**Background**

A regional school board wants a self-assembly kit for lessons on gravity and balance: a wooden Moai figure that walks down a sloping board with no power. It buys by tender and compares offers on price. The maker is a one-person craft woodworking shop. It cannot pay for tooling made for this product alone, and has no time to carve or assemble kits.

**Goals**

- After one push with a finger, the figure takes at least five steps unaided.
- The statue stands at least 120 mm tall, so that a class can see it.
- Pupils of ten and over build it in two lessons of 45 minutes, with scissors and a craft knife. Nothing needs adjusting on the finished figure.
- The school pays no more than €30 a kit. Making it costs no more than €15, work included.
- 200 kits a year.

**Constraints**

- The school props the board on a box of its own, 60 to 70 mm high.
- The figure and board together weigh no more than 350 g, without the box.
- The kit packs flat within 480 × 290 × 25 mm.
- No glue, metal or batteries.
- Whatever the shop does not cut itself must be ordinary stationery, so that a school can replace it.
- The standing figure bears a hand pressing down on its head with 50 N.
- It is used indoors and dry, on a table or floor, and needs no lubricant.

## Design

**What the brief asks of a walker**

The only supply is height. A figure of about 90 g on a slope of 10.5° gains 0.88 N × 6.5 mm × sin 10.5° ≈ 1 mJ in a step of 6.5 mm. Little can be lost in friction, so I want one pivot and light parts. The rough load is the hand on the head: 50 N, or 25 N at each side of the hip.

**Which way should it rock?**

| Choice | Option | Sized at the brief's limits | Result |
|---|---|---|---|
| Gait | Two legs, rocking sideways | A sole 53 mm wide, crowned to about 80 mm radius, drops 53²/(8 × 80) = 4.4 mm at its edges. That means carving or extra plates | Loses |
| | One leg frame, rocking fore and aft | The profile it rocks over lies in the leg plate's own plane | Chosen |
| Statue | Carved solid | About 4,600 mm² of profile × 42.5 mm ≈ 100 g, which takes the kit to about 370 g | Loses |
| | Moulded | A €5,000 mould is €25 a kit in the first year, against €15 for everything | Loses |
| | Flat plates, slotted together | No tooling, and packs flat | Chosen |
| Weights | Plywood | 34 g needs about 270 cm² of 2.5 mm sheet | Loses |
| | Erasers | 34 g in three blocks, from any stationer | Chosen |

The statue, two wings and three erasers form one body, with the heel fixed to it. The front leg is a frame of two plates that swings on the hip bar.

**Board and slope**

On a 70 mm box, 10.5° needs 70/sin 10.5° = 384 mm of board up to the box's edge. I make the board 430 × 257 × 3 mm. I expect walking between 9.5° and 11.5°. A 70 mm box then stands roughly 5 to 80 mm in from the board's end, and a 60 mm one 65 to 130 mm.

At 11.5° the feet need a friction coefficient of tan 11.5° = 0.20. Bare wood on wood gives at least about 0.3 and rubber more, so the board stays unvarnished.

**Heel, runner and toe**

The hip is 77 mm above the toe's treads, which are the rubber bands under the toe sole. The heel's underside is 3.4 mm higher. The resting figure therefore leans back about 6° (3.4 mm over 31.5 mm), a little less once the hip's play is taken up.

Rocked back 10°, the heel's rear edge is 76.6 mm below the hip and the end of the leg's runner 74.9 mm. The leg hangs about 1.7 mm clear, less the hip's play. It swings out and lands on the rear end of its 75 mm arc. From about 9° of tilt it rocks forward on the toe's treads, which reach 2 mm lower than the arc, until the leg closes.

**Wings and tail set the pace**

Weights far from the hip make the body pitch slowly, which gives the leg time. The front erasers sit about 81 mm ahead and the tail eraser 109 mm behind, measured along the wings. At 40 mm the same erasers would have a sixth of the inertia.

On the slope, with the figure square to the board, the erasers' moment about the hip favours the tail: 19.3 g × 91 mm − 14.8 g × 61 mm ≈ 850 g·mm, or 8.4 mN·m. This helps to rock the figure back off its toes after each step. A cradle fixes the tail eraser's place, so pupils have nothing to trim there.

**The hip, and what turns it**

The bar's journal is 5 × 2.5 mm, 5.6 mm over its corners, in a 6 mm hole. It runs dry.

- **Friction:** the leg's 6.4 g gives 0.063 N × 0.4 × 2.8 mm = 0.07 mN·m.
- **Drive:** with the figure rocked back 10° on the slope, two spurs behind the hip, 0.66 g each at 14 mm, give 0.18 mN·m. The toe sole, ahead of the hip, takes back 0.10.

The margin is thin, so the leg must swing freely. Shoulders on the bar give it 0.25 mm of play a side and keep it at least 0.35 mm off the statue. Two spacers a side sit against a further shoulder, 1.35 mm outside the leg, so they cannot clamp it.

Under 25 N a side, acting 1.5 mm outside the step in the bar, the journal sees about 8 MPa. The 7.5 mm part in the statue's side, 3.1 mm from the load, sees about 10 MPa. I allow 24 MPa, an assumed value for this plywood.

The leg closes on the stay. It opens 10°, until the shin's neck meets the end of a window in the statue's side.

**Holding plates without glue**

Press-fit slots are 0.1 mm smaller than their tabs. The cut itself varies by about that much, so a press fit alone is not enough. Plates are also trapped by a neighbour or tied with bands. The exception is the heel sole, which each step presses home.

**Pieces and how they are made**

| Pieces | Material | Process | What it asks of the shape |
|---|---|---|---|
| Statue sides, forehead, face, noses, lips, chin, head back, ears | 2.5 mm linden plywood | Laser cutting | Flat outlines, slots and tabs |
| Hip bar, 4 spacers, stay | same | Laser cutting | Shoulders set the positions along the bar and stay |
| Legs, shin, toe sole, heel sole | same | Laser cutting | The runner is left as cut |
| Wings, beam, seats, yoke, key, cradle | same | Laser cutting | Wider slots where the wings cross at 11.5° |
| Board | 3 mm plywood | Sawing | A plain rectangle |

The 31 plates need no tooling. Slots are set to each batch of sheet.

**Bought parts**

- Three erasers, 60 × 20 × 11 mm. Two are cut down to 30 × 15 mm, and one has an end pared to fit between the wings.
- Thirteen No. 16 rubber bands.

There are no cables or hoses.

**Order of assembly**

1. Noses and lips go into the face plate. Seats, erasers and arm bands go on the wings. Key and eraser go into the cradle.
2. The cross plates, hip bar, stay and shin stand in one statue side, and the other side closes them.
3. Ears, heel sole, legs, toe sole and foot bands follow, then the spacers. Check here that the leg falls freely.
4. One wing, the tail, the other wing, the beam and its bands, the tail's band, then the yoke and its band.

A broken band or worn eraser is replaced from a stationer's stock.

**Check against the brief**

| Target | Verdict |
|---|---|
| Five steps from one push | To be tested. The board has room for 387/6.5 ≈ 59 |
| Statue at least 120 mm | Met: 138.5 mm |
| Two lessons, no adjustment | To be tested. A cradle fixes the tail eraser's place, but only bands keep the front ones from sliding along the wings. Each wing must get a stop at both ends of its eraser, as the flat seat above it cannot reach down there |
| €30 price, €15 to make | Not costed. Flat plates, no tooling and stationery weights serve it |
| 200 a year | Suits laser cutting. Hours not costed |
| Box of 60 to 70 mm | Met for 10.5°. The walking range is to be tested |
| 350 g | Met by estimate: about 290 g |
| 480 × 290 × 25 mm | Met: the board is 430 × 257 mm. With two layers of sheet and the erasers the stack is 3 + 5 + 11 = 19 mm |
| No glue, metal or batteries | Met |
| Ordinary stationery | Met: erasers and No. 16 bands |
| 50 N on the head | About 10 MPa at worst in the hip bar, against 24 allowed. To be tested |
| Dry use, no lubricant | No lubricant is needed. Free swing to be tested |

These weak spots stay open:

- If the statue is held fast, the stay and hip bar bear only about 7 N on the tail, by estimate. A free figure tips long before that. The stay, now 6.5 mm deep, and the bar need more section, or the buyer must be asked whether a warning will do.
- A 100 mm fall on the nose may bring the cradle's rail to its assumed limit, and a fall from a table is harder. The rail must become deeper than its present 4 mm.
- The board has no rails or end stop, so someone must catch the figure. Either they are added before release, or the school agrees to post a catcher; it has yet to be asked.

design.py (build123d, millimetres) builds the pieces and their assembly, and ends with product, the parts list, where each made piece names the folder of its shop programs. Its other words: bodies: what moves as one, the first standing still; joins: how the copies of a body hold; joints: a tree, each at 0 in the pose drawn; after: joints that move first; holds_by: the pair that keeps a setting, or hand, or load; lifts_off: kept on by its weight, or free to be pulled out; stops: copies that meet at the end of a range; order: each copy with the way it comes from, and how far; show: about six seconds of the product at work; prop: only held or worked on; yearly: how many are made in a year; spec: the ratings, loads, sizes and flows of such a product; turn: leaves its place by turning; drives: what moves each axis; balances: it walks, flies, swims or balances.

FILE: design.py
import math

from build123d import *


# A gravity walker. The statue, two wings and three erasers form one body, a little tail-heavy about the hip bar.
# The heel is fixed to that body and the front leg swings on the bar. Tabs locate the plates; rubber bands hold them.
# Rocked back on its heel it lifts the leg, which swings out; it then rolls over the leg onto its toes, and the tail rocks it back.
# Outlines are lists of corners, (x, y) or (x, y, radius).

# Stock and fits
PLY = 2.5  # linden (shina) craft plywood, a special order; set it to each batch of sheet
GRIP = 0.1  # a slot is this much smaller than its tab; plates are also trapped or banded, but for the heel sole, which each step presses on
PLAY = 0.25
LEAD_IN = 0.3  # corner radius of a tab
BAND = 0.85  # section of a No. 16 rubber band (1.1 square, 120 round), wound on at about twice its length
WEIGHT_LENGTH, WEIGHT_WIDTH, WEIGHT_THICK, ERASER_EDGE = 30, 15, 11, 1.2
COUNTER_LENGTH, COUNTER_WIDTH, COUNTER_THICK = 60, 20, 11  # the third eraser, between the wings at the tail

# Ramp, and the box that props it
SLOPE = 10.5  # it walks from 9.5 to 11.5, so the prop's edge may stand anywhere from 5 to 80 in from the board's end
RAMP_LENGTH, RAMP_WIDTH, RAMP_THICK = 430, 257, 3
RAMP_BEHIND, RAMP_ASIDE = 22, 12  # from the hip to its upper end and to its middle line
PROP_HEIGHT, PROP_ASIDE = 70, 2
PROP_DEPTH, PROP_WIDTH = 130, 180

# Hip. The figure's sizes run from here: x rearward along the ramp, z square to it.
HIP_HEIGHT = 77
SWING = 10
BAR_HALF, BAR_END = 43, 4
JOURNAL, BAR_SEAT, BAR_MIDDLE = 5, 7.5, 10.5  # widths in the legs, and in and between the statue's sides
HIP_PLAY, SPACER_D = 0.4, 10  # the leg's hole is this much over the journal's diagonal, in each batch of sheet
HIP_HOLE = round(math.hypot(JOURNAL, PLY) + HIP_PLAY, 1)

# Statue. A cross plate has a place, a backward tilt, and lengths up and down from its tab.
SIDE_Y = 20
INSIDE, OUTSIDE = SIDE_Y - PLY / 2, SIDE_Y + PLY / 2
TAB = 7
HEEL_X, HEEL_TOP, HEEL_LENGTH, HEEL_HALF = 18, -71.1, 12, 25  # bare wood; its height above the toe's treads sets the stride
TENON, TENON_DEPTH = 7, 2.3  # into the soles
FACE_LINE = [(-13.5, 61.5, 1), (-20.5, 54, 25), (-24.5, 42, 0.5), (-21, 40.5), (-23, 34.5, 10), (-31, 26.5, 18),
             (-40.5, 0, 55), (-39.5, -15.5, 3), (-26, -12)]
CHEST_LINE = [(-27.5, -53.5, 3), (-19, -69.5, 1), (-5, -72, 40), (12, HEEL_TOP)]
BACK_LINE = [(25, HEEL_TOP, 0.5), (15.5, -52, 30), (11.5, -30), (8, 5, 7), (-3.5, 7, 4), (-2.5, 55, 10), (-4.5, 61.5, 1)]
BROW_AT, BROW_TILT, BROW_UP, BROW_DOWN = (-17.2, 50.8), 24, 10.5, 10
FACE_AT, FACE_TILT, FACE_UP = (-27.3, 23.4), 25, 17.5
NOSE_BOTTOM, NOSE_TOP, NOSE_TIP, NOSE_BRIDGE = -7.5, 17, 9.5, 3
NOSE_SLOT, NOSE_SLOT_AT, NOSE_HOOK = 16, 4, 3
LIP_TOP, LIP_CORNER, LIP_POUT = -13.5, 1.8, 3
LIP_NECK, LIP_BACK = 20, 3
CHIN_AT, CHIN_TILT, CHIN_UP, CHIN_DOWN, CHIN_CORNER = (-34.5, 0.3), 10, 5, 14.5, 12.5
EAR_AT, EAR_TILT, EAR_LENGTH, EAR_WIDTH = (-7.4, 36.5), 4, 42, 8.5
EAR_TAB, EAR_TAB_Y = 34, 28.5

# Front leg
LEG_GAP = 0.6
LEG_Y = SIDE_Y + PLY + LEG_GAP
LEG_INSIDE = LEG_Y - PLY / 2
LEG_HEAD = 6  # radius round the hip
SPUR_LENGTH, SPUR_WIDTH, SPUR_V = 28, 19, -3.5  # along the wing's inner face; its weight swings the leg forward
TOE_X, TOE_LENGTH, TOE_HALF = -13.5, 12, 26.5
TOE_TOP = -HIP_HEIGHT + BAND + PLY  # the bands under the toe sole are its treads
TOE_TIP = (-20, -65.5)
RUNNER_RADIUS, RUNNER_END = 75, 9  # the leg lands on this arc
LEG_FRONT = [(0.7, -24, 20), (0.5, -41, 5), (-10.3, -65, 1), (*TOE_TIP, 1.5)]
CALF = (10.5, -54, 60)
SHIN_AT, SHIN_TILT, SHIN_TAB, SHIN_TAB_Y, SHIN_APRON = (2, -51), 27.5, 21, 29, 15
SHIN_NECK, SHIN_SHOULDER = 6, 1
SHIN_TOP = SHIN_TAB / 2 + SHIN_SHOULDER
BAND_KNEE = (-5, -50)  # where the foot band comes round the leg's front edge

# Wings. From the hip, u runs along a wing, s along the middle line between the two, and v square to both.
WING_RISE, WING_SPLAY, WING_Y = 26.5, 11.5, 33.2
WING_HOLE = 8
WING_TOP = [(95, 16.2, 135), (27, 7.8, 170), (-27, 16.5, 140), (-74, 6, 20)]
WING_TIP, TIP_TOP, TIP_BOTTOM = -88, 6, -11.5
WING_BELLY = [(-52, TIP_BOTTOM, 30), (-38, -13.5, 30), (-25, -11.5, 30), (-13, -15, 10)]
FEATHERS = [(32, -14.3, 20), (39, -16.5, 2), (49, -14.3, 12), (57.5, -17, 3), (66, -14, 20), (80, -14, 20), (89, -16.7, 3),
            (97, -13.3, 6), (105, -15.5, 2), (112, -12, 12)]
ARM_FRONT, ARM_BACK, ARM_ROOT, ARM_END, ARM_NOTCH = -4.5, 11.3, -13, -57, 2.5
BEAM_S, BEAM_HALF, BEAM_TOP, BEAM_BOTTOM = -60.5, 59, 8, -7.5
BEAM_WAVE = [(41, BEAM_TOP, 8), (33, 4.5, 5), (24, BEAM_TOP, 8), (15, 4.5, 6), (7, BEAM_TOP, 12)]
SEAT_U, SEAT_V, SEAT_LENGTH, SEAT_WIDTH, SEAT_TAB, SEAT_TAB_U = -78, 2.3, 24, 9.5, 13, -75
WEIGHT_U, WEIGHT_BAND_U = -81.5, -80
STAY_S, STAY_V, STAY_HALF, STAY_HEIGHT = -3.2, -34.5, 40, 6.5
STAY_WEB, STAY_SHOULDER = 2.5, 1.5  # wood round its slot in the statue, and its shoulders between the sides

# Tail. The counterweight lies in a cradle between the wings, which run on behind the yoke and close on its end.
TAIL_S, TAIL_HALF, TAIL_TOP, TAIL_BOTTOM = 131, 17, 8, -15
TAIL_ROOT_TOP, TAIL_ROOT_BOTTOM, TAIL_BAND_S = 8, -12, 126
TAIL_END, YOKE_V, YOKE_CROWN = 148, 0, 12
COUNTER_S, COUNTER_V, COUNTER_DIP = 109, -6.5, 9  # its middle and its slant, which set the balance
COUNTER_BEVEL, PINCH = 9, 0.25  # its end is pared to fit between the wings; cradle and yoke squeeze it
RAIL, POST_WIDTH, POST_HEIGHT = 4, 5, 6  # the cradle's rail, and its front post
CRADLE_BAND_AT = -17  # from the counterweight's middle
KEY_S, KEY_V, KEY_HEIGHT, KEY_TAB = 144, -1.5, 12, 8


def sin(angle):
    return math.sin(math.radians(angle))


def cos(angle):
    return math.cos(math.radians(angle))


# A wing crosses its cross plates at a slant, so that their slots are wider than the sheet
SLANT = PLY * sin(WING_SPLAY) / cos(WING_SPLAY)
SNUG = PLY / cos(WING_SPLAY) + SLANT
CROSSING = SNUG + PLAY


def turned(point, angle, at=(0, 0)):
    """A point turned anticlockwise about the origin, then moved to at."""
    x, y = point
    return (at[0] + x * cos(angle) - y * sin(angle), at[1] + x * sin(angle) + y * cos(angle))


def on_plate(at, tilt, up, back=0):
    """A place in the side view, measured along and square to a cross plate."""
    return turned((back, up), -tilt, at)


def on_shin(up, back):
    return on_plate(SHIN_AT, SHIN_TILT, up, back)


def stay_corner(back, up):
    return turned((STAY_S + back * PLY / 2, STAY_V + up * STAY_HEIGHT / 2), WING_RISE)


def on_counterweight(along, up):
    """A place (s, v), measured from the counterweight's middle along and square to it."""
    return turned((along, up), COUNTER_DIP, (COUNTER_S, COUNTER_V))


def under_counterweight(s, depth=0):
    """How high at s a line lies that runs depth below the counterweight."""
    return COUNTER_V + ((s - COUNTER_S) * sin(COUNTER_DIP) - COUNTER_WIDTH / 2 - depth) / cos(COUNTER_DIP)


def wing_u(s):
    return s / cos(WING_SPLAY)


def wing_y(s):
    return WING_Y - wing_u(s) * sin(WING_SPLAY)


def outline(corners):
    """A face through the corners, rounded where they give a radius."""
    with BuildSketch() as face:
        with BuildLine():
            Polyline(*[corner[:2] for corner in corners], close=True)
        make_face()
        for x, y, radius in (corner for corner in corners if len(corner) == 3):
            fillet(face.vertices().sort_by_distance((x, y, 0))[0], radius)
    return face.sketch


def both_sides(half):
    """The corners of a right half, and then their mirror image."""
    return half + [(-corner[0], *corner[1:]) for corner in reversed(half) if corner[0]]


def side_tab(y, length):
    """The corners of a tab that runs from the statue's inner face out to y."""
    return [(INSIDE, -length / 2), (y, -length / 2, LEAD_IN), (y, length / 2, LEAD_IN), (INSIDE, length / 2)]


def sole_tenon(x, top):
    front, back, end = x - TENON / 2, x + TENON / 2, top - TENON_DEPTH
    return [(front, top), (front, end, LEAD_IN), (back, end, LEAD_IN), (back, top)]


def cut_slot(length, at=(0, 0), tilt=0, plies=1):
    """Cuts a slot that grips a tab."""
    with Locations(at):
        Rectangle(plies * PLY - GRIP, length - GRIP, rotation=-tilt, mode=Mode.SUBTRACT)


def stride_window():
    """The shin's neck swings in this window, whose front edge ends the stride; the shin's tab is threaded through its slit."""
    front, back = -PLY / 2, PLY / 2 + LEG_GAP
    swept = [on_shin(SHIN_TAB, back), turned(on_shin(SHIN_TAB, front), -SWING), turned(on_shin(0, front), -SWING), on_shin(0, back)]
    with BuildSketch() as window:
        Circle(math.hypot(*on_shin(SHIN_TOP - SHIN_NECK, PLY / 2)) + LEG_GAP)
        Circle(math.hypot(*on_shin(SHIN_TOP, -PLY / 2)) - LEG_GAP, mode=Mode.SUBTRACT)
        add(outline(swept), mode=Mode.INTERSECT)
        with Locations(on_shin(-LEG_GAP, 0)):
            Rectangle(2 * back, SHIN_TAB, rotation=-SHIN_TILT)
    return window.sketch


def make_statue_side():
    with BuildPart() as side:
        with BuildSketch():
            add(outline(FACE_LINE + CHEST_LINE + sole_tenon(HEEL_X, HEEL_TOP) + BACK_LINE))
            with Locations(stay_corner(0, 0)):
                RectangleRounded(PLY + 2 * STAY_WEB, STAY_HEIGHT + 2 * STAY_WEB, STAY_WEB, rotation=WING_RISE)
            cut_slot(TAB, BROW_AT, BROW_TILT)
            cut_slot(TAB, FACE_AT, FACE_TILT)
            cut_slot(TAB, CHIN_AT, CHIN_TILT)
            cut_slot(EAR_TAB, EAR_AT, EAR_TILT)
            cut_slot(BAR_SEAT, tilt=90 - WING_RISE)
            cut_slot(STAY_HEIGHT, stay_corner(0, 0), -WING_RISE)  # shut all round the stay
            add(stride_window(), mode=Mode.SUBTRACT)
        extrude(amount=PLY / 2, both=True)
    return side.part


def make_forehead():
    with BuildPart() as forehead:
        with BuildSketch():
            add(outline(both_sides([(INSIDE, -BROW_DOWN), *side_tab(OUTSIDE, TAB), (INSIDE, BROW_UP)])))
        extrude(amount=PLY / 2, both=True)
    return forehead.part


def make_face_plate():
    bottom = LIP_TOP - 2 * PLY
    with BuildPart() as face:
        with BuildSketch():
            add(outline(both_sides([(INSIDE, bottom), *side_tab(OUTSIDE, TAB), (INSIDE, FACE_UP)])))
            cut_slot(NOSE_SLOT, (0, NOSE_SLOT_AT), plies=2)
            with Locations((0, bottom)):
                Rectangle(LIP_NECK - GRIP, 4 * PLY, mode=Mode.SUBTRACT)  # the lips slide up into this notch, and the chin traps them
        extrude(amount=PLY / 2, both=True)
    return face.part


def make_nose():
    # It hooks down behind the face plate, and the forehead keeps it from sliding up again
    t, low = PLY / 2, NOSE_SLOT_AT - (NOSE_SLOT - GRIP) / 2
    tip, high, behind = low - NOSE_HOOK, low + NOSE_SLOT - NOSE_HOOK - 2 * PLAY, t - GRIP / 2
    tenon = [(-t, low), (behind, low), (behind, tip, LEAD_IN), (behind + NOSE_HOOK, tip, 1), (behind + NOSE_HOOK, high, 1), (-t, high)]
    with BuildPart() as nose:
        with BuildSketch():
            add(outline([(-t - NOSE_TIP, NOSE_BOTTOM, 0.5), (-t, NOSE_BOTTOM), *tenon, (-t, NOSE_TOP), (-t - NOSE_BRIDGE, NOSE_TOP, 0.5)]))
        extrude(amount=PLY / 2, both=True)
    return nose.part


def make_lip():
    half, neck, t = INSIDE - PLAY, LIP_NECK / 2, (PLY - GRIP) / 2
    right = [(half, t + LIP_CORNER), (half, t), (neck, t), (neck, -t), (neck + LIP_BACK, -t), (neck + LIP_BACK, -t - LIP_BACK)]
    with BuildPart() as lip:
        with BuildSketch():
            with BuildLine():
                back = Polyline(*both_sides(right))
                ThreePointArc(back @ 1, (0, t + LIP_POUT), back @ 0)
            make_face()
        extrude(amount=PLY / 2, both=True)
    return lip.part


def make_chin():
    with BuildPart() as chin:
        with BuildSketch():
            add(outline(both_sides([(0, -CHIN_DOWN, 60), (INSIDE, -CHIN_CORNER, 4), *side_tab(OUTSIDE, TAB), (INSIDE, CHIN_UP)])))
        extrude(amount=PLY / 2, both=True)
    return chin.part


def make_head_back():
    # Its tabs come out through the ears
    with BuildPart() as back:
        with BuildSketch():
            add(outline(both_sides([(INSIDE, -EAR_LENGTH / 2), *side_tab(EAR_TAB_Y, EAR_TAB), (INSIDE, EAR_LENGTH / 2)])))
        extrude(amount=PLY / 2, both=True)
    return back.part


def make_ear():
    with BuildPart() as ear:
        with BuildSketch():
            RectangleRounded(EAR_WIDTH, EAR_LENGTH, 2)
            cut_slot(EAR_TAB)
        extrude(amount=PLY / 2, both=True)
    return ear.part


def make_hip_bar():
    with BuildPart() as bar:
        with BuildSketch():
            RectangleRounded(2 * BAR_HALF, BAR_END, 1.5)
            Rectangle(2 * JOURNAL_END, JOURNAL)  # these shoulders stop the spacers clear of the leg
            Rectangle(2 * (LEG_INSIDE - PLAY), BAR_SEAT)  # and these keep the leg clear of the statue
            Rectangle(2 * INSIDE, BAR_MIDDLE)
        extrude(amount=PLY / 2, both=True)
    return bar.part


def make_hip_spacer():
    # Two a side, pressed home on the journal's shoulder; they keep the leg on, and the wing traps them
    with BuildPart() as spacer:
        with BuildSketch():
            Circle(SPACER_D / 2)
            cut_slot(BAR_END, tilt=90 - WING_RISE)
        extrude(amount=PLY / 2, both=True)
    return spacer.part


def sole(half, length, mortise_y):
    with BuildPart() as strip:
        with BuildSketch():
            RectangleRounded(2 * half, length, 0.5)
            for y in (-mortise_y, mortise_y):
                cut_slot(TENON, (y, 0))
        extrude(amount=PLY / 2, both=True)
    return strip.part


def make_heel_sole():
    return sole(HEEL_HALF, HEEL_LENGTH, SIDE_Y)


def make_toe_sole():
    return sole(TOE_HALF, TOE_LENGTH, LEG_Y)


def make_leg():
    # The runner is an arc about the hip; the rear edge closes on the stay; the spur lies behind the wing
    def runner(x):
        return (x, -math.sqrt(RUNNER_RADIUS**2 - x**2))

    step, (stop_x, stop_z) = TOE_X + TOE_LENGTH / 2 + PLAY, stay_corner(-1, 1)
    foot = [(TOE_TIP[0], TOE_TOP), *sole_tenon(TOE_X, TOE_TOP), (step, TOE_TOP), runner(step), runner(RUNNER_END)]
    back = [CALF, (stop_x, stop_z - STAY_HEIGHT), (stop_x, stop_z + STAY_HEIGHT / 2, 20), (LEG_HEAD, 0)]
    with BuildPart() as leg:
        with BuildSketch():
            with BuildLine():
                ThreePointArc(runner(step), runner(0), runner(RUNNER_END))
                Line(runner(RUNNER_END), runner(step))
            make_face()
            add(outline([(-LEG_HEAD, 0), *LEG_FRONT, *foot, *back]))
            Circle(LEG_HEAD)
            with Locations(turned((SPUR_LENGTH / 2, SPUR_V), WING_RISE)):
                RectangleRounded(SPUR_LENGTH, SPUR_WIDTH, 3, rotation=WING_RISE)
            Circle(HIP_HOLE / 2, mode=Mode.SUBTRACT)
            cut_slot(SHIN_TAB, SHIN_AT, SHIN_TILT)
        extrude(amount=PLY / 2, both=True)
    return leg.part


def make_shin():
    # It straddles the statue's sides, which pass through its two slits
    tab, neck, apron = SHIN_TAB / 2, SHIN_TOP - SHIN_NECK, INSIDE - LEG_GAP
    right = [(apron, -SHIN_APRON, 1), (apron, neck), (LEG_INSIDE, neck), (LEG_INSIDE, -tab),
             (SHIN_TAB_Y, -tab, 0.8), (SHIN_TAB_Y, tab, 0.8), (LEG_INSIDE, tab), (LEG_INSIDE, SHIN_TOP)]
    with BuildPart() as shin:
        with BuildSketch():
            add(outline(both_sides(right)))
        extrude(amount=PLY / 2, both=True)
    return shin.part


def make_wing():
    left, right, deep = (ARM_FRONT + ARM_BACK - ARM_NOTCH) / 2, (ARM_FRONT + ARM_BACK + ARM_NOTCH) / 2, ARM_END + ARM_NOTCH
    arm = [(ARM_FRONT, ARM_ROOT), (ARM_FRONT, ARM_END, 3), (left, ARM_END, 1), (left, deep, 1), (right, deep, 1), (right, ARM_END, 1),
           (ARM_BACK, ARM_END, 3), (ARM_BACK, ARM_ROOT, 3)]
    tail = [(wing_u(TAIL_END), TAIL_ROOT_BOTTOM, 3), (wing_u(TAIL_END), TAIL_ROOT_TOP, 3), (wing_u(TAIL_BAND_S - PLY), TAIL_ROOT_TOP, 10)]
    # The wing hangs on the upper corners of the hip bar
    hang = math.sqrt((WING_HOLE / 2) ** 2 - (wing_u(BAR_END / 2) + SLANT / 2) ** 2) - PLY / 2
    with BuildPart() as wing:
        with BuildSketch():
            add(outline([(WING_TIP, TIP_TOP, 1), (WING_TIP, TIP_BOTTOM, 2), *WING_BELLY, *arm, *FEATHERS, *tail, *WING_TOP]))
            with Locations((0, -hang)):
                Circle(WING_HOLE / 2, mode=Mode.SUBTRACT)
            cut_slot(SEAT_TAB, (SEAT_TAB_U, SEAT_V), 90)
            for s, v, width in ((BEAM_S, 0, CROSSING), (TAIL_S, YOKE_V, SNUG - GRIP)):
                with Locations((wing_u(s), v)):
                    Rectangle(width, 2 * BEAM_TOP, align=(Align.CENTER, Align.MIN), mode=Mode.SUBTRACT)  # halving slots
            with Locations((wing_u(STAY_S) - PLY / 2, STAY_V)):
                Rectangle(SNUG + PLY, STAY_HEIGHT - GRIP, mode=Mode.SUBTRACT)
            with Locations((wing_u(KEY_S), KEY_V)):
                Rectangle(SNUG - GRIP, KEY_TAB - GRIP, mode=Mode.SUBTRACT)
        extrude(amount=PLY / 2, both=True)
    return wing.part


def make_beam():
    with BuildPart() as beam:
        with BuildSketch():
            add(outline(both_sides([(BEAM_HALF, BEAM_BOTTOM, 4), (BEAM_HALF, BEAM_TOP, 2), *BEAM_WAVE])))
            with GridLocations(2 * wing_y(BEAM_S), 0, 2, 1):
                Rectangle(CROSSING, 2 * BEAM_TOP, align=(Align.CENTER, Align.MAX), mode=Mode.SUBTRACT)  # halving slots
        extrude(amount=PLY / 2, both=True)
    return beam.part


def make_stay():
    with BuildPart() as stay:
        with BuildSketch():
            RectangleRounded(2 * STAY_HALF, STAY_HEIGHT, 2)
            Rectangle(2 * INSIDE, STAY_HEIGHT + 2 * STAY_SHOULDER)
        extrude(amount=PLY / 2, both=True)
    return stay.part


def make_tail_yoke():
    # It is halved into both wings, keeps them closed, and presses the counterweight into its cradle
    jaw, side = wing_y(TAIL_S) + (SNUG - GRIP) / 2, COUNTER_THICK / 2
    roof = under_counterweight(TAIL_S, -COUNTER_WIDTH) - PINCH
    right = [(side, roof, 1), (side, YOKE_V, LEAD_IN), (jaw, YOKE_V), (jaw, TAIL_ROOT_BOTTOM, LEAD_IN),
             (jaw + PLY, TAIL_ROOT_BOTTOM, 1.5), (jaw + 2 * PLY, TAIL_BOTTOM, 2), (TAIL_HALF, TAIL_BOTTOM, 2), (TAIL_HALF, TAIL_TOP, 3),
             (jaw + PLY, YOKE_CROWN, 4)]
    with BuildPart() as yoke:
        with BuildSketch():
            add(outline(both_sides(right)))
        extrude(amount=PLY / 2, both=True)
    return yoke.part


def make_cradle():
    # The counterweight lies on its rail, between its two posts; the rear post hangs on the tail key
    end, bed = COUNTER_LENGTH / 2 - PINCH, -COUNTER_WIDTH / 2
    nose = -end - POST_WIDTH
    front = [(*on_counterweight(-end, bed), ERASER_EDGE), (*on_counterweight(-end, bed + POST_HEIGHT), 1),
             (*on_counterweight(nose, bed + POST_HEIGHT), 2), (*on_counterweight(nose, bed - RAIL), 2)]
    back = [(TAIL_END, under_counterweight(TAIL_END, RAIL), 3), (TAIL_END, TAIL_ROOT_TOP, 3),
            (*on_counterweight(end, -bed - PINCH), 1), (*on_counterweight(end, bed), ERASER_EDGE)]
    with BuildPart() as cradle:
        with BuildSketch():
            add(outline(front + back))
            cut_slot(KEY_HEIGHT, (KEY_S, KEY_V))
        extrude(amount=PLY / 2, both=True)
    return cradle.part


def make_tail_key():
    # It passes through the cradle, and the wings' ends trap it by its shoulders
    with BuildPart() as key:
        with BuildSketch():
            RectangleRounded(2 * wing_y(KEY_S) + SNUG, KEY_TAB, LEAD_IN)
            RectangleRounded(2 * wing_y(KEY_S) - SNUG, KEY_HEIGHT, LEAD_IN)
        extrude(amount=PLY / 2, both=True)
    return key.part


def make_seat():
    t, low, high = PLY / 2, SEAT_TAB_U - SEAT_TAB / 2, SEAT_TAB_U + SEAT_TAB / 2
    front, back = SEAT_U - SEAT_LENGTH / 2, SEAT_U + SEAT_LENGTH / 2
    tab = [(low, t), (low, -t, LEAD_IN), (high, -t, LEAD_IN), (high, t)]
    with BuildPart() as seat:
        with BuildSketch():
            add(outline([(front, t), *tab, (back, t), (back, t + SEAT_WIDTH, 1), (front, t + SEAT_WIDTH, 1)]))
        extrude(amount=PLY / 2, both=True)
    return seat.part


def make_ramp():
    with BuildPart() as ramp:
        with BuildSketch():
            Rectangle(RAMP_LENGTH, RAMP_WIDTH)
        extrude(amount=RAMP_THICK)
    return ramp.part


# Bought: erasers, rubber bands as they lie when wound on, and the box
def eraser(length, width, thick):
    with BuildPart() as block:
        Box(length, width, thick)
        fillet(block.edges(), ERASER_EDGE)
    return block.part


def make_front_weight():
    return eraser(WEIGHT_LENGTH, WEIGHT_WIDTH, WEIGHT_THICK)


def make_counterweight():
    end, face = COUNTER_LENGTH / 2, COUNTER_THICK / 2
    with BuildPart() as block:
        add(eraser(COUNTER_LENGTH, COUNTER_WIDTH, COUNTER_THICK))
        with BuildSketch(Plane.XZ):
            for side in SIDES:
                with Locations((end - COUNTER_BEVEL, side * face)):
                    Rectangle(2 * COUNTER_BEVEL, PLY, rotation=-side * WING_SPLAY, align=(Align.MIN, Align.MIN if side > 0 else Align.MAX))
        extrude(amount=COUNTER_WIDTH, both=True, mode=Mode.SUBTRACT)
    return block.part


def band(corners, turns):
    """A rubber band wound round the corners, its turns side by side."""
    with BuildPart() as loop:
        with BuildSketch():
            add(outline(corners))
            offset(amount=BAND)
            add(outline(corners), mode=Mode.SUBTRACT)
        extrude(amount=turns * BAND / 2, both=True)
    return loop.part


def slanting_band(corners, turns):
    """A rubber band that runs anticlockwise round the corners (x, y, z) and wanders in z on its way."""
    sections = []
    for before, here, after in zip(corners[-1:] + corners, corners, corners[1:] + corners[:1]):
        a, b = (Vector(q[1] - p[1], p[0] - q[0]).normalized() for p, q in ((before, here), (here, after)))
        inner, out, up = Vector(here), (a + b) * (BAND / (1 + a.dot(b))), Vector(0, 0, turns * BAND / 2)
        sections.append(Wire.make_polygon([inner - up, inner + out - up, inner + out + up, inner + up]).edges())
    skin = [Face.make_surface_from_curves(*edges) for pair in zip(sections, sections[1:] + sections[:1]) for edges in zip(*pair)]
    with BuildPart() as loop:
        add(Solid(Shell(skin)))
    return loop.part


def make_ear_band():
    return band(both_sides([(PLY / 2, -EAR_TAB / 2), (PLY / 2, EAR_TAB / 2)]), 3)


def make_weight_band():
    t, top = PLY / 2, SEAT_V - PLY / 2
    inner, bottom = t + WEIGHT_THICK, top - WEIGHT_WIDTH
    return band([(-t, TIP_TOP), (-t, TIP_BOTTOM), (t + ERASER_EDGE / 2, bottom), (inner, bottom, ERASER_EDGE), (inner, top),
                 (t + SEAT_WIDTH, top + PLY), (t, TIP_TOP)], 4)


def make_beam_band():
    # It runs corner to corner over the halving joint
    turns = 4
    reach = (PLY / 2 + turns * BAND / 2 * cos(45 + WING_SPLAY / 2)) / sin(45 + WING_SPLAY / 2)
    return band(both_sides([(reach, TIP_BOTTOM), (reach, BEAM_TOP + BAND)]), turns)


def arm_band(side):
    # Round the wing's arm, and aslant over the front of the stay, which it draws into the arm's notch
    turns, inner, outer = 5, -side * PLY / 2, side * PLY / 2
    front, over = wing_u(STAY_S) - SNUG / 2, (STAY_HEIGHT + turns * BAND) / 2
    corners = [(front, outer, -over), (front + SNUG, outer, -over), (ARM_BACK, outer, -BAND),
               (ARM_BACK, inner, BAND), (front + SNUG, inner, over), (front, inner, over)]
    return slanting_band(corners[::-side], turns)


def make_left_arm_band():
    return arm_band(-1)


def make_right_arm_band():
    return arm_band(1)


def round_tail(s, top):
    """The corners of a band at s: from under the cradle's rail, past the counterweight and up the wings to top."""
    y = wing_y(s) + PLY / 2
    return both_sides([(PLY / 2, under_counterweight(s, RAIL)), (y, TAIL_ROOT_BOTTOM - PLAY), (y, top)])


def make_tail_band():
    return band(round_tail(TAIL_BAND_S, TAIL_ROOT_TOP), 3)


def make_yoke_band():
    # It passes under the tail ahead of the yoke, over both its shoulders, and is hooked under the tail again behind it
    turns = 2
    reach = (PLY + turns * BAND) / 2
    inner, outer = wing_y(TAIL_S + reach) + PLY / 2, wing_y(TAIL_S - reach) + PLY / 2 + BAND
    with BuildPart() as loop:
        for along in (-reach, reach):
            with Locations((0, 0, along)):
                add(band(round_tail(TAIL_S + along, YOKE_CROWN), turns))
        with Locations((0, YOKE_CROWN, 0)):
            Box(2 * outer, BAND, 2 * reach + turns * BAND, align=(Align.CENTER, Align.MIN, Align.CENTER))
            Box(2 * inner, 2 * BAND, 4 * reach, align=(Align.CENTER, Align.MIN, Align.CENTER), mode=Mode.SUBTRACT)
    return loop.part


def make_cradle_band():
    side, top = COUNTER_THICK / 2, COUNTER_WIDTH / 2
    return band(both_sides([(PLY / 2, -top - RAIL), (side, -top + ERASER_EDGE / 2), (side, top, ERASER_EDGE)]), 3)


def foot_band(side):
    # From the shin's tab over the toe and under the toe sole
    clear, back, bottom = -side * (PLY / 2 + BAND), TOE_X + TOE_LENGTH / 2, TOE_TOP - PLY
    outside = [(TOE_X, bottom), (back, bottom), (back, TOE_TOP), on_shin(SHIN_TAB / 2, PLY / 2), on_shin(SHIN_TAB / 2, -PLY / 2), BAND_KNEE]
    return slanting_band([(TOE_TIP[0], bottom, 0), *[(*corner, clear) for corner in outside], (TOE_TIP[0], TOE_TIP[1] - BAND / 2, 0)], 2)


def make_left_foot_band():
    return foot_band(-1)


def make_right_foot_band():
    return foot_band(1)


def make_prop():
    with BuildPart() as prop:
        with BuildSketch():
            RectangleRounded(PROP_DEPTH, PROP_WIDTH, 1.5)
        extrude(amount=PROP_HEIGHT)
    return prop.part


# The ramp's lower end lies on the floor, and its underside on the prop's front edge
UNDERSIDE = HIP_HEIGHT + RAMP_THICK
HIP_Z = (RAMP_LENGTH - RAMP_BEHIND) * sin(SLOPE) + UNDERSIDE * cos(SLOPE)
PROP_FRONT = (UNDERSIDE - (HIP_Z - PROP_HEIGHT) * cos(SLOPE)) / sin(SLOPE)
JOURNAL_END = round(wing_y(SPACER_D / 2) - PLY / 2 - PLAY - 2 * PLY, 1)  # 1.3 outside the leg
SPACER_YS = (JOURNAL_END + PLY / 2, JOURNAL_END + 1.5 * PLY)
FIGURE = Pos(0, 0, HIP_Z) * Rot(0, -SLOPE, 0)
FRAME = FIGURE * Rot(0, -WING_RISE, 0)
COUNTER_PLACE = FRAME * Pos(COUNTER_S, 0, COUNTER_V) * Rot(0, -COUNTER_DIP, 0)
UPRIGHT = Rot(90, 0, 0)
ACROSS = Plane.YZ.location
SIDES = (-1, 1)  # the figure's left and right


def lengthwise(y, at=(0, 0), tilt=0):
    """The place of a plate that lies fore and aft."""
    return FIGURE * Pos(at[0], y, at[1]) * Rot(0, tilt, 0) * UPRIGHT


def crosswise(at, tilt):
    """The place of a plate that lies across the figure."""
    return FIGURE * Pos(at[0], 0, at[1]) * Rot(0, tilt, 0) * ACROSS


def on_wing(side):
    """A wing's own axes: x is its u, and z its v."""
    return FRAME * Pos(0, side * WING_Y, 0) * Rot(0, 0, -side * WING_SPLAY)


if __name__ == "__main__":
    statue_side, nose, lip, ear, leg, spacer = make_statue_side(), make_nose(), make_lip(), make_ear(), make_leg(), make_hip_spacer()
    wing, seat, weight = make_wing(), make_seat(), make_front_weight()
    ear_band, weight_band, beam_band = make_ear_band(), make_weight_band(), make_beam_band()
    assembly = Compound(children=[
        FIGURE * Pos(RAMP_BEHIND - RAMP_LENGTH / 2, RAMP_ASIDE, -UNDERSIDE) * make_ramp(),  # Ramp-1
        Pos(PROP_FRONT + PROP_DEPTH / 2, PROP_ASIDE, 0) * make_prop(),  # Prop-1
        *[lengthwise(side * SIDE_Y) * statue_side for side in SIDES],  # Statue side
        crosswise(BROW_AT, BROW_TILT) * make_forehead(),  # Forehead-1
        crosswise(FACE_AT, FACE_TILT) * make_face_plate(),  # Face plate-1
        *[lengthwise(side * PLY / 2, FACE_AT, FACE_TILT) * nose for side in SIDES],  # Nose
        *[crosswise(on_plate(FACE_AT, FACE_TILT, LIP_TOP - (k + 0.5) * PLY), FACE_TILT - 90) * lip for k in range(2)],  # Lip
        crosswise(CHIN_AT, CHIN_TILT) * make_chin(),  # Chin-1
        crosswise(EAR_AT, EAR_TILT) * make_head_back(),  # Head back-1
        *[lengthwise(side * (SIDE_Y + PLY), EAR_AT, EAR_TILT) * ear for side in SIDES],  # Ear
        *[lengthwise(side * (OUTSIDE + PLY + 1.5 * BAND), EAR_AT, EAR_TILT) * ear_band for side in SIDES],  # Ear band
        crosswise((0, 0), 90 - WING_RISE) * make_hip_bar(),  # Hip bar-1
        *[lengthwise(side * y) * spacer for y in SPACER_YS for side in SIDES],  # Hip spacer
        crosswise((HEEL_X, HEEL_TOP - PLY / 2), 90) * make_heel_sole(),  # Heel sole-1
        *[lengthwise(side * LEG_Y) * leg for side in SIDES],  # Leg
        crosswise(SHIN_AT, SHIN_TILT) * make_shin(),  # Shin-1
        crosswise((TOE_X, TOE_TOP - PLY / 2), 90) * make_toe_sole(),  # Toe sole-1
        lengthwise(-LEG_Y) * make_left_foot_band(),  # Left foot band-1
        lengthwise(LEG_Y) * make_right_foot_band(),  # Right foot band-1
        *[on_wing(side) * UPRIGHT * wing for side in SIDES],  # Wing
        FRAME * Pos(BEAM_S, 0, 0) * ACROSS * make_beam(),  # Beam-1
        *[FRAME * Pos(BEAM_S, side * wing_y(BEAM_S), 0) * Rot(0, 0, side * (45 - WING_SPLAY / 2)) * UPRIGHT * beam_band for side in SIDES],  # Beam band
        FRAME * Pos(STAY_S, 0, STAY_V) * ACROSS * make_stay(),  # Stay-1
        on_wing(-1) * Pos(0, 0, STAY_V) * make_left_arm_band(),  # Left arm band-1
        on_wing(1) * Pos(0, 0, STAY_V) * make_right_arm_band(),  # Right arm band-1
        FRAME * Pos(TAIL_S, 0, 0) * ACROSS * make_tail_yoke(),  # Tail yoke-1
        FRAME * Pos(TAIL_S, 0, 0) * ACROSS * make_yoke_band(),  # Yoke band-1
        FRAME * Pos(TAIL_BAND_S, 0, 0) * ACROSS * make_tail_band(),  # Tail band-1
        FRAME * Pos(KEY_S, 0, KEY_V) * ACROSS * make_tail_key(),  # Tail key-1
        FRAME * UPRIGHT * make_cradle(),  # Cradle-1
        COUNTER_PLACE * Pos(CRADLE_BAND_AT, 0, 0) * ACROSS * make_cradle_band(),  # Cradle band-1
        COUNTER_PLACE * UPRIGHT * make_counterweight(),  # Counterweight-1
        *[on_wing(side) * Pos(0, 0, SEAT_V) * Rot(90 + 90 * side, 0, 0) * seat for side in SIDES],  # Seat
        *[on_wing(side) * Pos(WEIGHT_U, -side * (PLY + WEIGHT_THICK) / 2, SEAT_V - (PLY + WEIGHT_WIDTH) / 2) * UPRIGHT * weight for side in SIDES],  # Front weight
        *[on_wing(side) * Pos(WEIGHT_BAND_U, 0, 0) * Rot(0, 0, 90 + 90 * side) * ACROSS * weight_band for side in SIDES],  # Weight band
    ])

WOOD = ["Ramp", "Statue side", "Forehead", "Face plate", "Nose", "Lip", "Chin", "Head back", "Ear", "Hip bar", "Hip spacer", "Heel sole",
        "Leg", "Shin", "Toe sole", "Wing", "Beam", "Stay", "Tail yoke", "Tail key", "Cradle", "Seat"]
BANDS = ["Ear band", "Left foot band", "Right foot band", "Beam band", "Left arm band", "Right arm band", "Weight band", "Tail band",
         "Yoke band", "Cradle band"]
PAIR, HANDS = (1, 2), ("Left", "Right")
SPACERS = [f"Hip spacer-{k}" for k in range(1, 5)]
LEG = ["Leg-1", "Leg-2", "Shin-1", "Toe sole-1", "Left foot band-1", "Right foot band-1"]
BODY = [*[f"{name}-1" for name in ("Forehead", "Face plate", "Chin", "Head back", "Hip bar", "Heel sole", "Beam", "Stay", "Tail yoke",
                                   "Tail key", "Cradle", "Counterweight", "Left arm band", "Right arm band", "Tail band", "Yoke band",
                                   "Cradle band")],
        *[f"{name}-{k}" for name in ("Statue side", "Nose", "Lip", "Ear", "Wing", "Seat", "Front weight", "Ear band",
                                     "Beam band", "Weight band") for k in PAIR], *SPACERS]
HIP, LEFT, RIGHT = [0, 0, HIP_Z], [0, -1, 0], [0, 1, 0]
ROCK_BACK, ROCK_LAND, LEG_OUT, STEPS = 10, 5, 5, 10
ROLL = RUNNER_RADIUS * math.radians(1)  # the hip moves this far for each degree that the standing foot rolls
STEP = ROLL * LEG_OUT  # 6.5: as far as the leg swings out
SWAY = ROLL * ROCK_BACK  # the hip goes uphill this far when the figure rocks back
RUN = RAMP_LENGTH - RAMP_BEHIND + TOE_TIP[0] - BAND  # until the toes reach the board's end


def way(angle, length=1):
    """A move in the side view, at an angle measured up from the ramp's uphill line."""
    return [length * cos(SLOPE + angle), 0, length * sin(SLOPE + angle)]


def inboard(side):
    return list(Plane(on_wing(side)).y_dir * -side)


def put(copy, direction, travel):
    return {"put": [copy], "from": direction, "travel": travel}


def wind(*copies):
    return {"put": list(copies), "in_place": "wound"}


def stride(k):
    """One step: back on the heel, the leg swings out, forward until it lands, and on over its runner until the legs close."""
    poses = [(ROCK_LAND, 0, 0.08), (ROCK_BACK, LEG_OUT / 2, 0.16), (ROCK_LAND, LEG_OUT, 0.16), (0, 0, 0.1), (0, 0, 0.1)]
    footholds = 3 * [k * STEP] + 2 * [(k + 1) * STEP]
    return [{"move": {"walk.slide": foothold - ROLL * rock, "walk.turn": rock + hip, "hip": hip}, "seconds": seconds}
            for foothold, (rock, hip, seconds) in zip(footholds, poses)]


product = {
    "name": "Wooden walking Moai kit",
    "yearly": 200,
    "pieces": {
        **{name: {"folder": name.lower().replace(" ", "_"), "material": "plywood", "finish": "maple"} for name in WOOD},
        **{name: {"bought": "rubber band No. 16", "material": "rubber NR", "finish": "#d9923b rubber", "grams": 0.16} for name in BANDS},
        "Front weight": {"bought": "eraser 60 x 20 x 11, cut down to 30 x 15", "material": "rubber", "finish": "white plastic", "grams": 7.4},
        "Counterweight": {"bought": "eraser 60 x 20 x 11, one end pared", "material": "rubber", "finish": "white plastic", "grams": 19.3},
        "Prop": {"bought": "filled cardboard box 70 high, the user's own", "material": "card", "finish": "white paint", "grams": 300, "prop": True},
    },
    "bodies": {"ramp": ["Ramp-1", "Prop-1"], "leg": LEG, "body": BODY},
    "joins": [
        ["Ramp-1", "Prop-1", "rests"],  # it rests on the floor as well, with its lower edge
        *[[f"{name}-1", f"Statue side-{k}", "press"] for name in ("Forehead", "Face plate", "Chin", "Head back", "Hip bar", "Stay", "Heel sole")
          for k in PAIR],
        *[[f"{name}-{k}", "Face plate-1", "press"] for name in ("Nose", "Lip") for k in PAIR],
        *[[f"Ear-{k}", "Head back-1", "press"] for k in PAIR],
        *[[spacer, "Hip bar-1", "press"] for spacer in SPACERS],
        *[[f"{name}-1", f"Leg-{k}", "press"] for name in ("Shin", "Toe sole") for k in PAIR],
        *[[f"Seat-{k}", f"Wing-{k}", "press"] for k in PAIR],
        *[[f"{name}-1", f"Wing-{k}", "press"] for name in ("Tail yoke", "Tail key") for k in PAIR],
        ["Tail key-1", "Cradle-1", "press"],
        *[[f"Ear band-{k}", "Head back-1", "tie"] for k in PAIR],
        *[[f"{hand} foot band-1", held, "tie"] for hand in HANDS for held in ("Shin-1", "Toe sole-1")],
        *[[f"{hand} arm band-1", held, "tie"] for hand, k in zip(HANDS, PAIR) for held in (f"Wing-{k}", "Stay-1")],
        *[[f"Beam band-{k}", held, "tie"] for k in PAIR for held in (f"Wing-{k}", "Beam-1")],
        *[[f"Weight band-{k}", held, "tie"] for k in PAIR for held in (f"Wing-{k}", f"Front weight-{k}")],
        *[["Cradle band-1", held, "tie"] for held in ("Cradle-1", "Counterweight-1")],
        *[["Tail band-1", held, "tie"] for held in ("Wing-1", "Wing-2", "Cradle-1")],
        *[["Yoke band-1", held, "tie"] for held in ("Wing-1", "Wing-2", "Tail yoke-1")],
    ],
    "joints": [
        {"name": "walk", "type": "turn-slide", "on": "ramp", "moves": "leg", "at": HIP, "axis": way(180), "about": RIGHT,
         "range": {"slide": [-SWAY, RUN], "turn": [0, ROCK_BACK + SWING]}, "after": {"hip": SWING},
         "lifts_off": True, "holds_by": "load"},  # its own weight works it, and the heel on the board ends its rock backward
        {"name": "hip", "type": "hinge", "on": "leg", "moves": "body", "at": HIP, "axis": LEFT, "range": [0, SWING],
         "holds_by": "load"},  # it must swing freely: the leg's weight opens it at each step, and the body's closes it on the stay
    ],
    "stops": [{"joint": "hip", "at": 0, "between": ["Leg-1", "Stay-1"]}, {"joint": "hip", "at": SWING, "between": ["Shin-1", "Statue side-1"]}],
    "drives": [],  # gravity alone: no motor, supply, board or cable
    "balances": True,  # it walks
    "spec": {"grams": 290},
    "order": [
        {"group": "face", "steps": [
            {"put": ["Face plate-1"]},
            *[{"put": [f"Nose-{k}"], "path": [way(90 - FACE_TILT, NOSE_HOOK + PLAY), way(180 - FACE_TILT, 10)]} for k in PAIR],
            *[put(f"Lip-{k}", way(270 - FACE_TILT), 10) for k in PAIR]]},
        *[{"group": f"wing {k}", "steps": [
            {"put": [f"Wing-{k}"]},
            put(f"Seat-{k}", inboard(side), 10),
            put(f"Front weight-{k}", inboard(side), 15),
            # The arm band goes on while the arm is still free; the stay's end is slipped under it as the wing slides home
            wind(f"Weight band-{k}", f"{hand} arm band-1")]} for k, side, hand in zip(PAIR, SIDES, HANDS)],
        {"group": "tail", "steps": [
            {"put": ["Cradle-1"]},
            put("Tail key-1", LEFT, 10),
            put("Counterweight-1", way(WING_RISE + COUNTER_DIP + 90), 25),
            wind("Cradle band-1")]},
        {"group": "figure", "steps": [
            {"put": ["Statue side-2"]},
            *[put(copy, LEFT, 30) for copy in ("Forehead-1", "@face", "Chin-1", "Head back-1", "Hip bar-1", "Stay-1", "Shin-1", "Statue side-1")],
            put("Ear-1", LEFT, 10), put("Ear-2", RIGHT, 10), wind("Ear band-1", "Ear band-2"),
            put("Heel sole-1", way(270), 10),
            put("Leg-1", LEFT, 25), put("Leg-2", RIGHT, 25), put("Toe sole-1", way(270), 10), wind("Left foot band-1", "Right foot band-1"),
            *[put(spacer, direction, 25) for spacer, direction in zip(SPACERS, 2 * [LEFT, RIGHT])],
            put("@wing 2", RIGHT, 25), put("@tail", LEFT, 25), put("@wing 1", LEFT, 25),
            put("Beam-1", way(WING_RISE + 90), 25), wind("Beam band-1", "Beam band-2"),
            wind("Tail band-1"), put("Tail yoke-1", way(WING_RISE + 90), 30), wind("Yoke band-1")]},
        {"put": ["Prop-1"]},
        put("Ramp-1", [0, 0, 1], 30),
        put("@figure", way(90), 30),
    ],
    "show": [move for k in range(STEPS) for move in stride(k)],
}
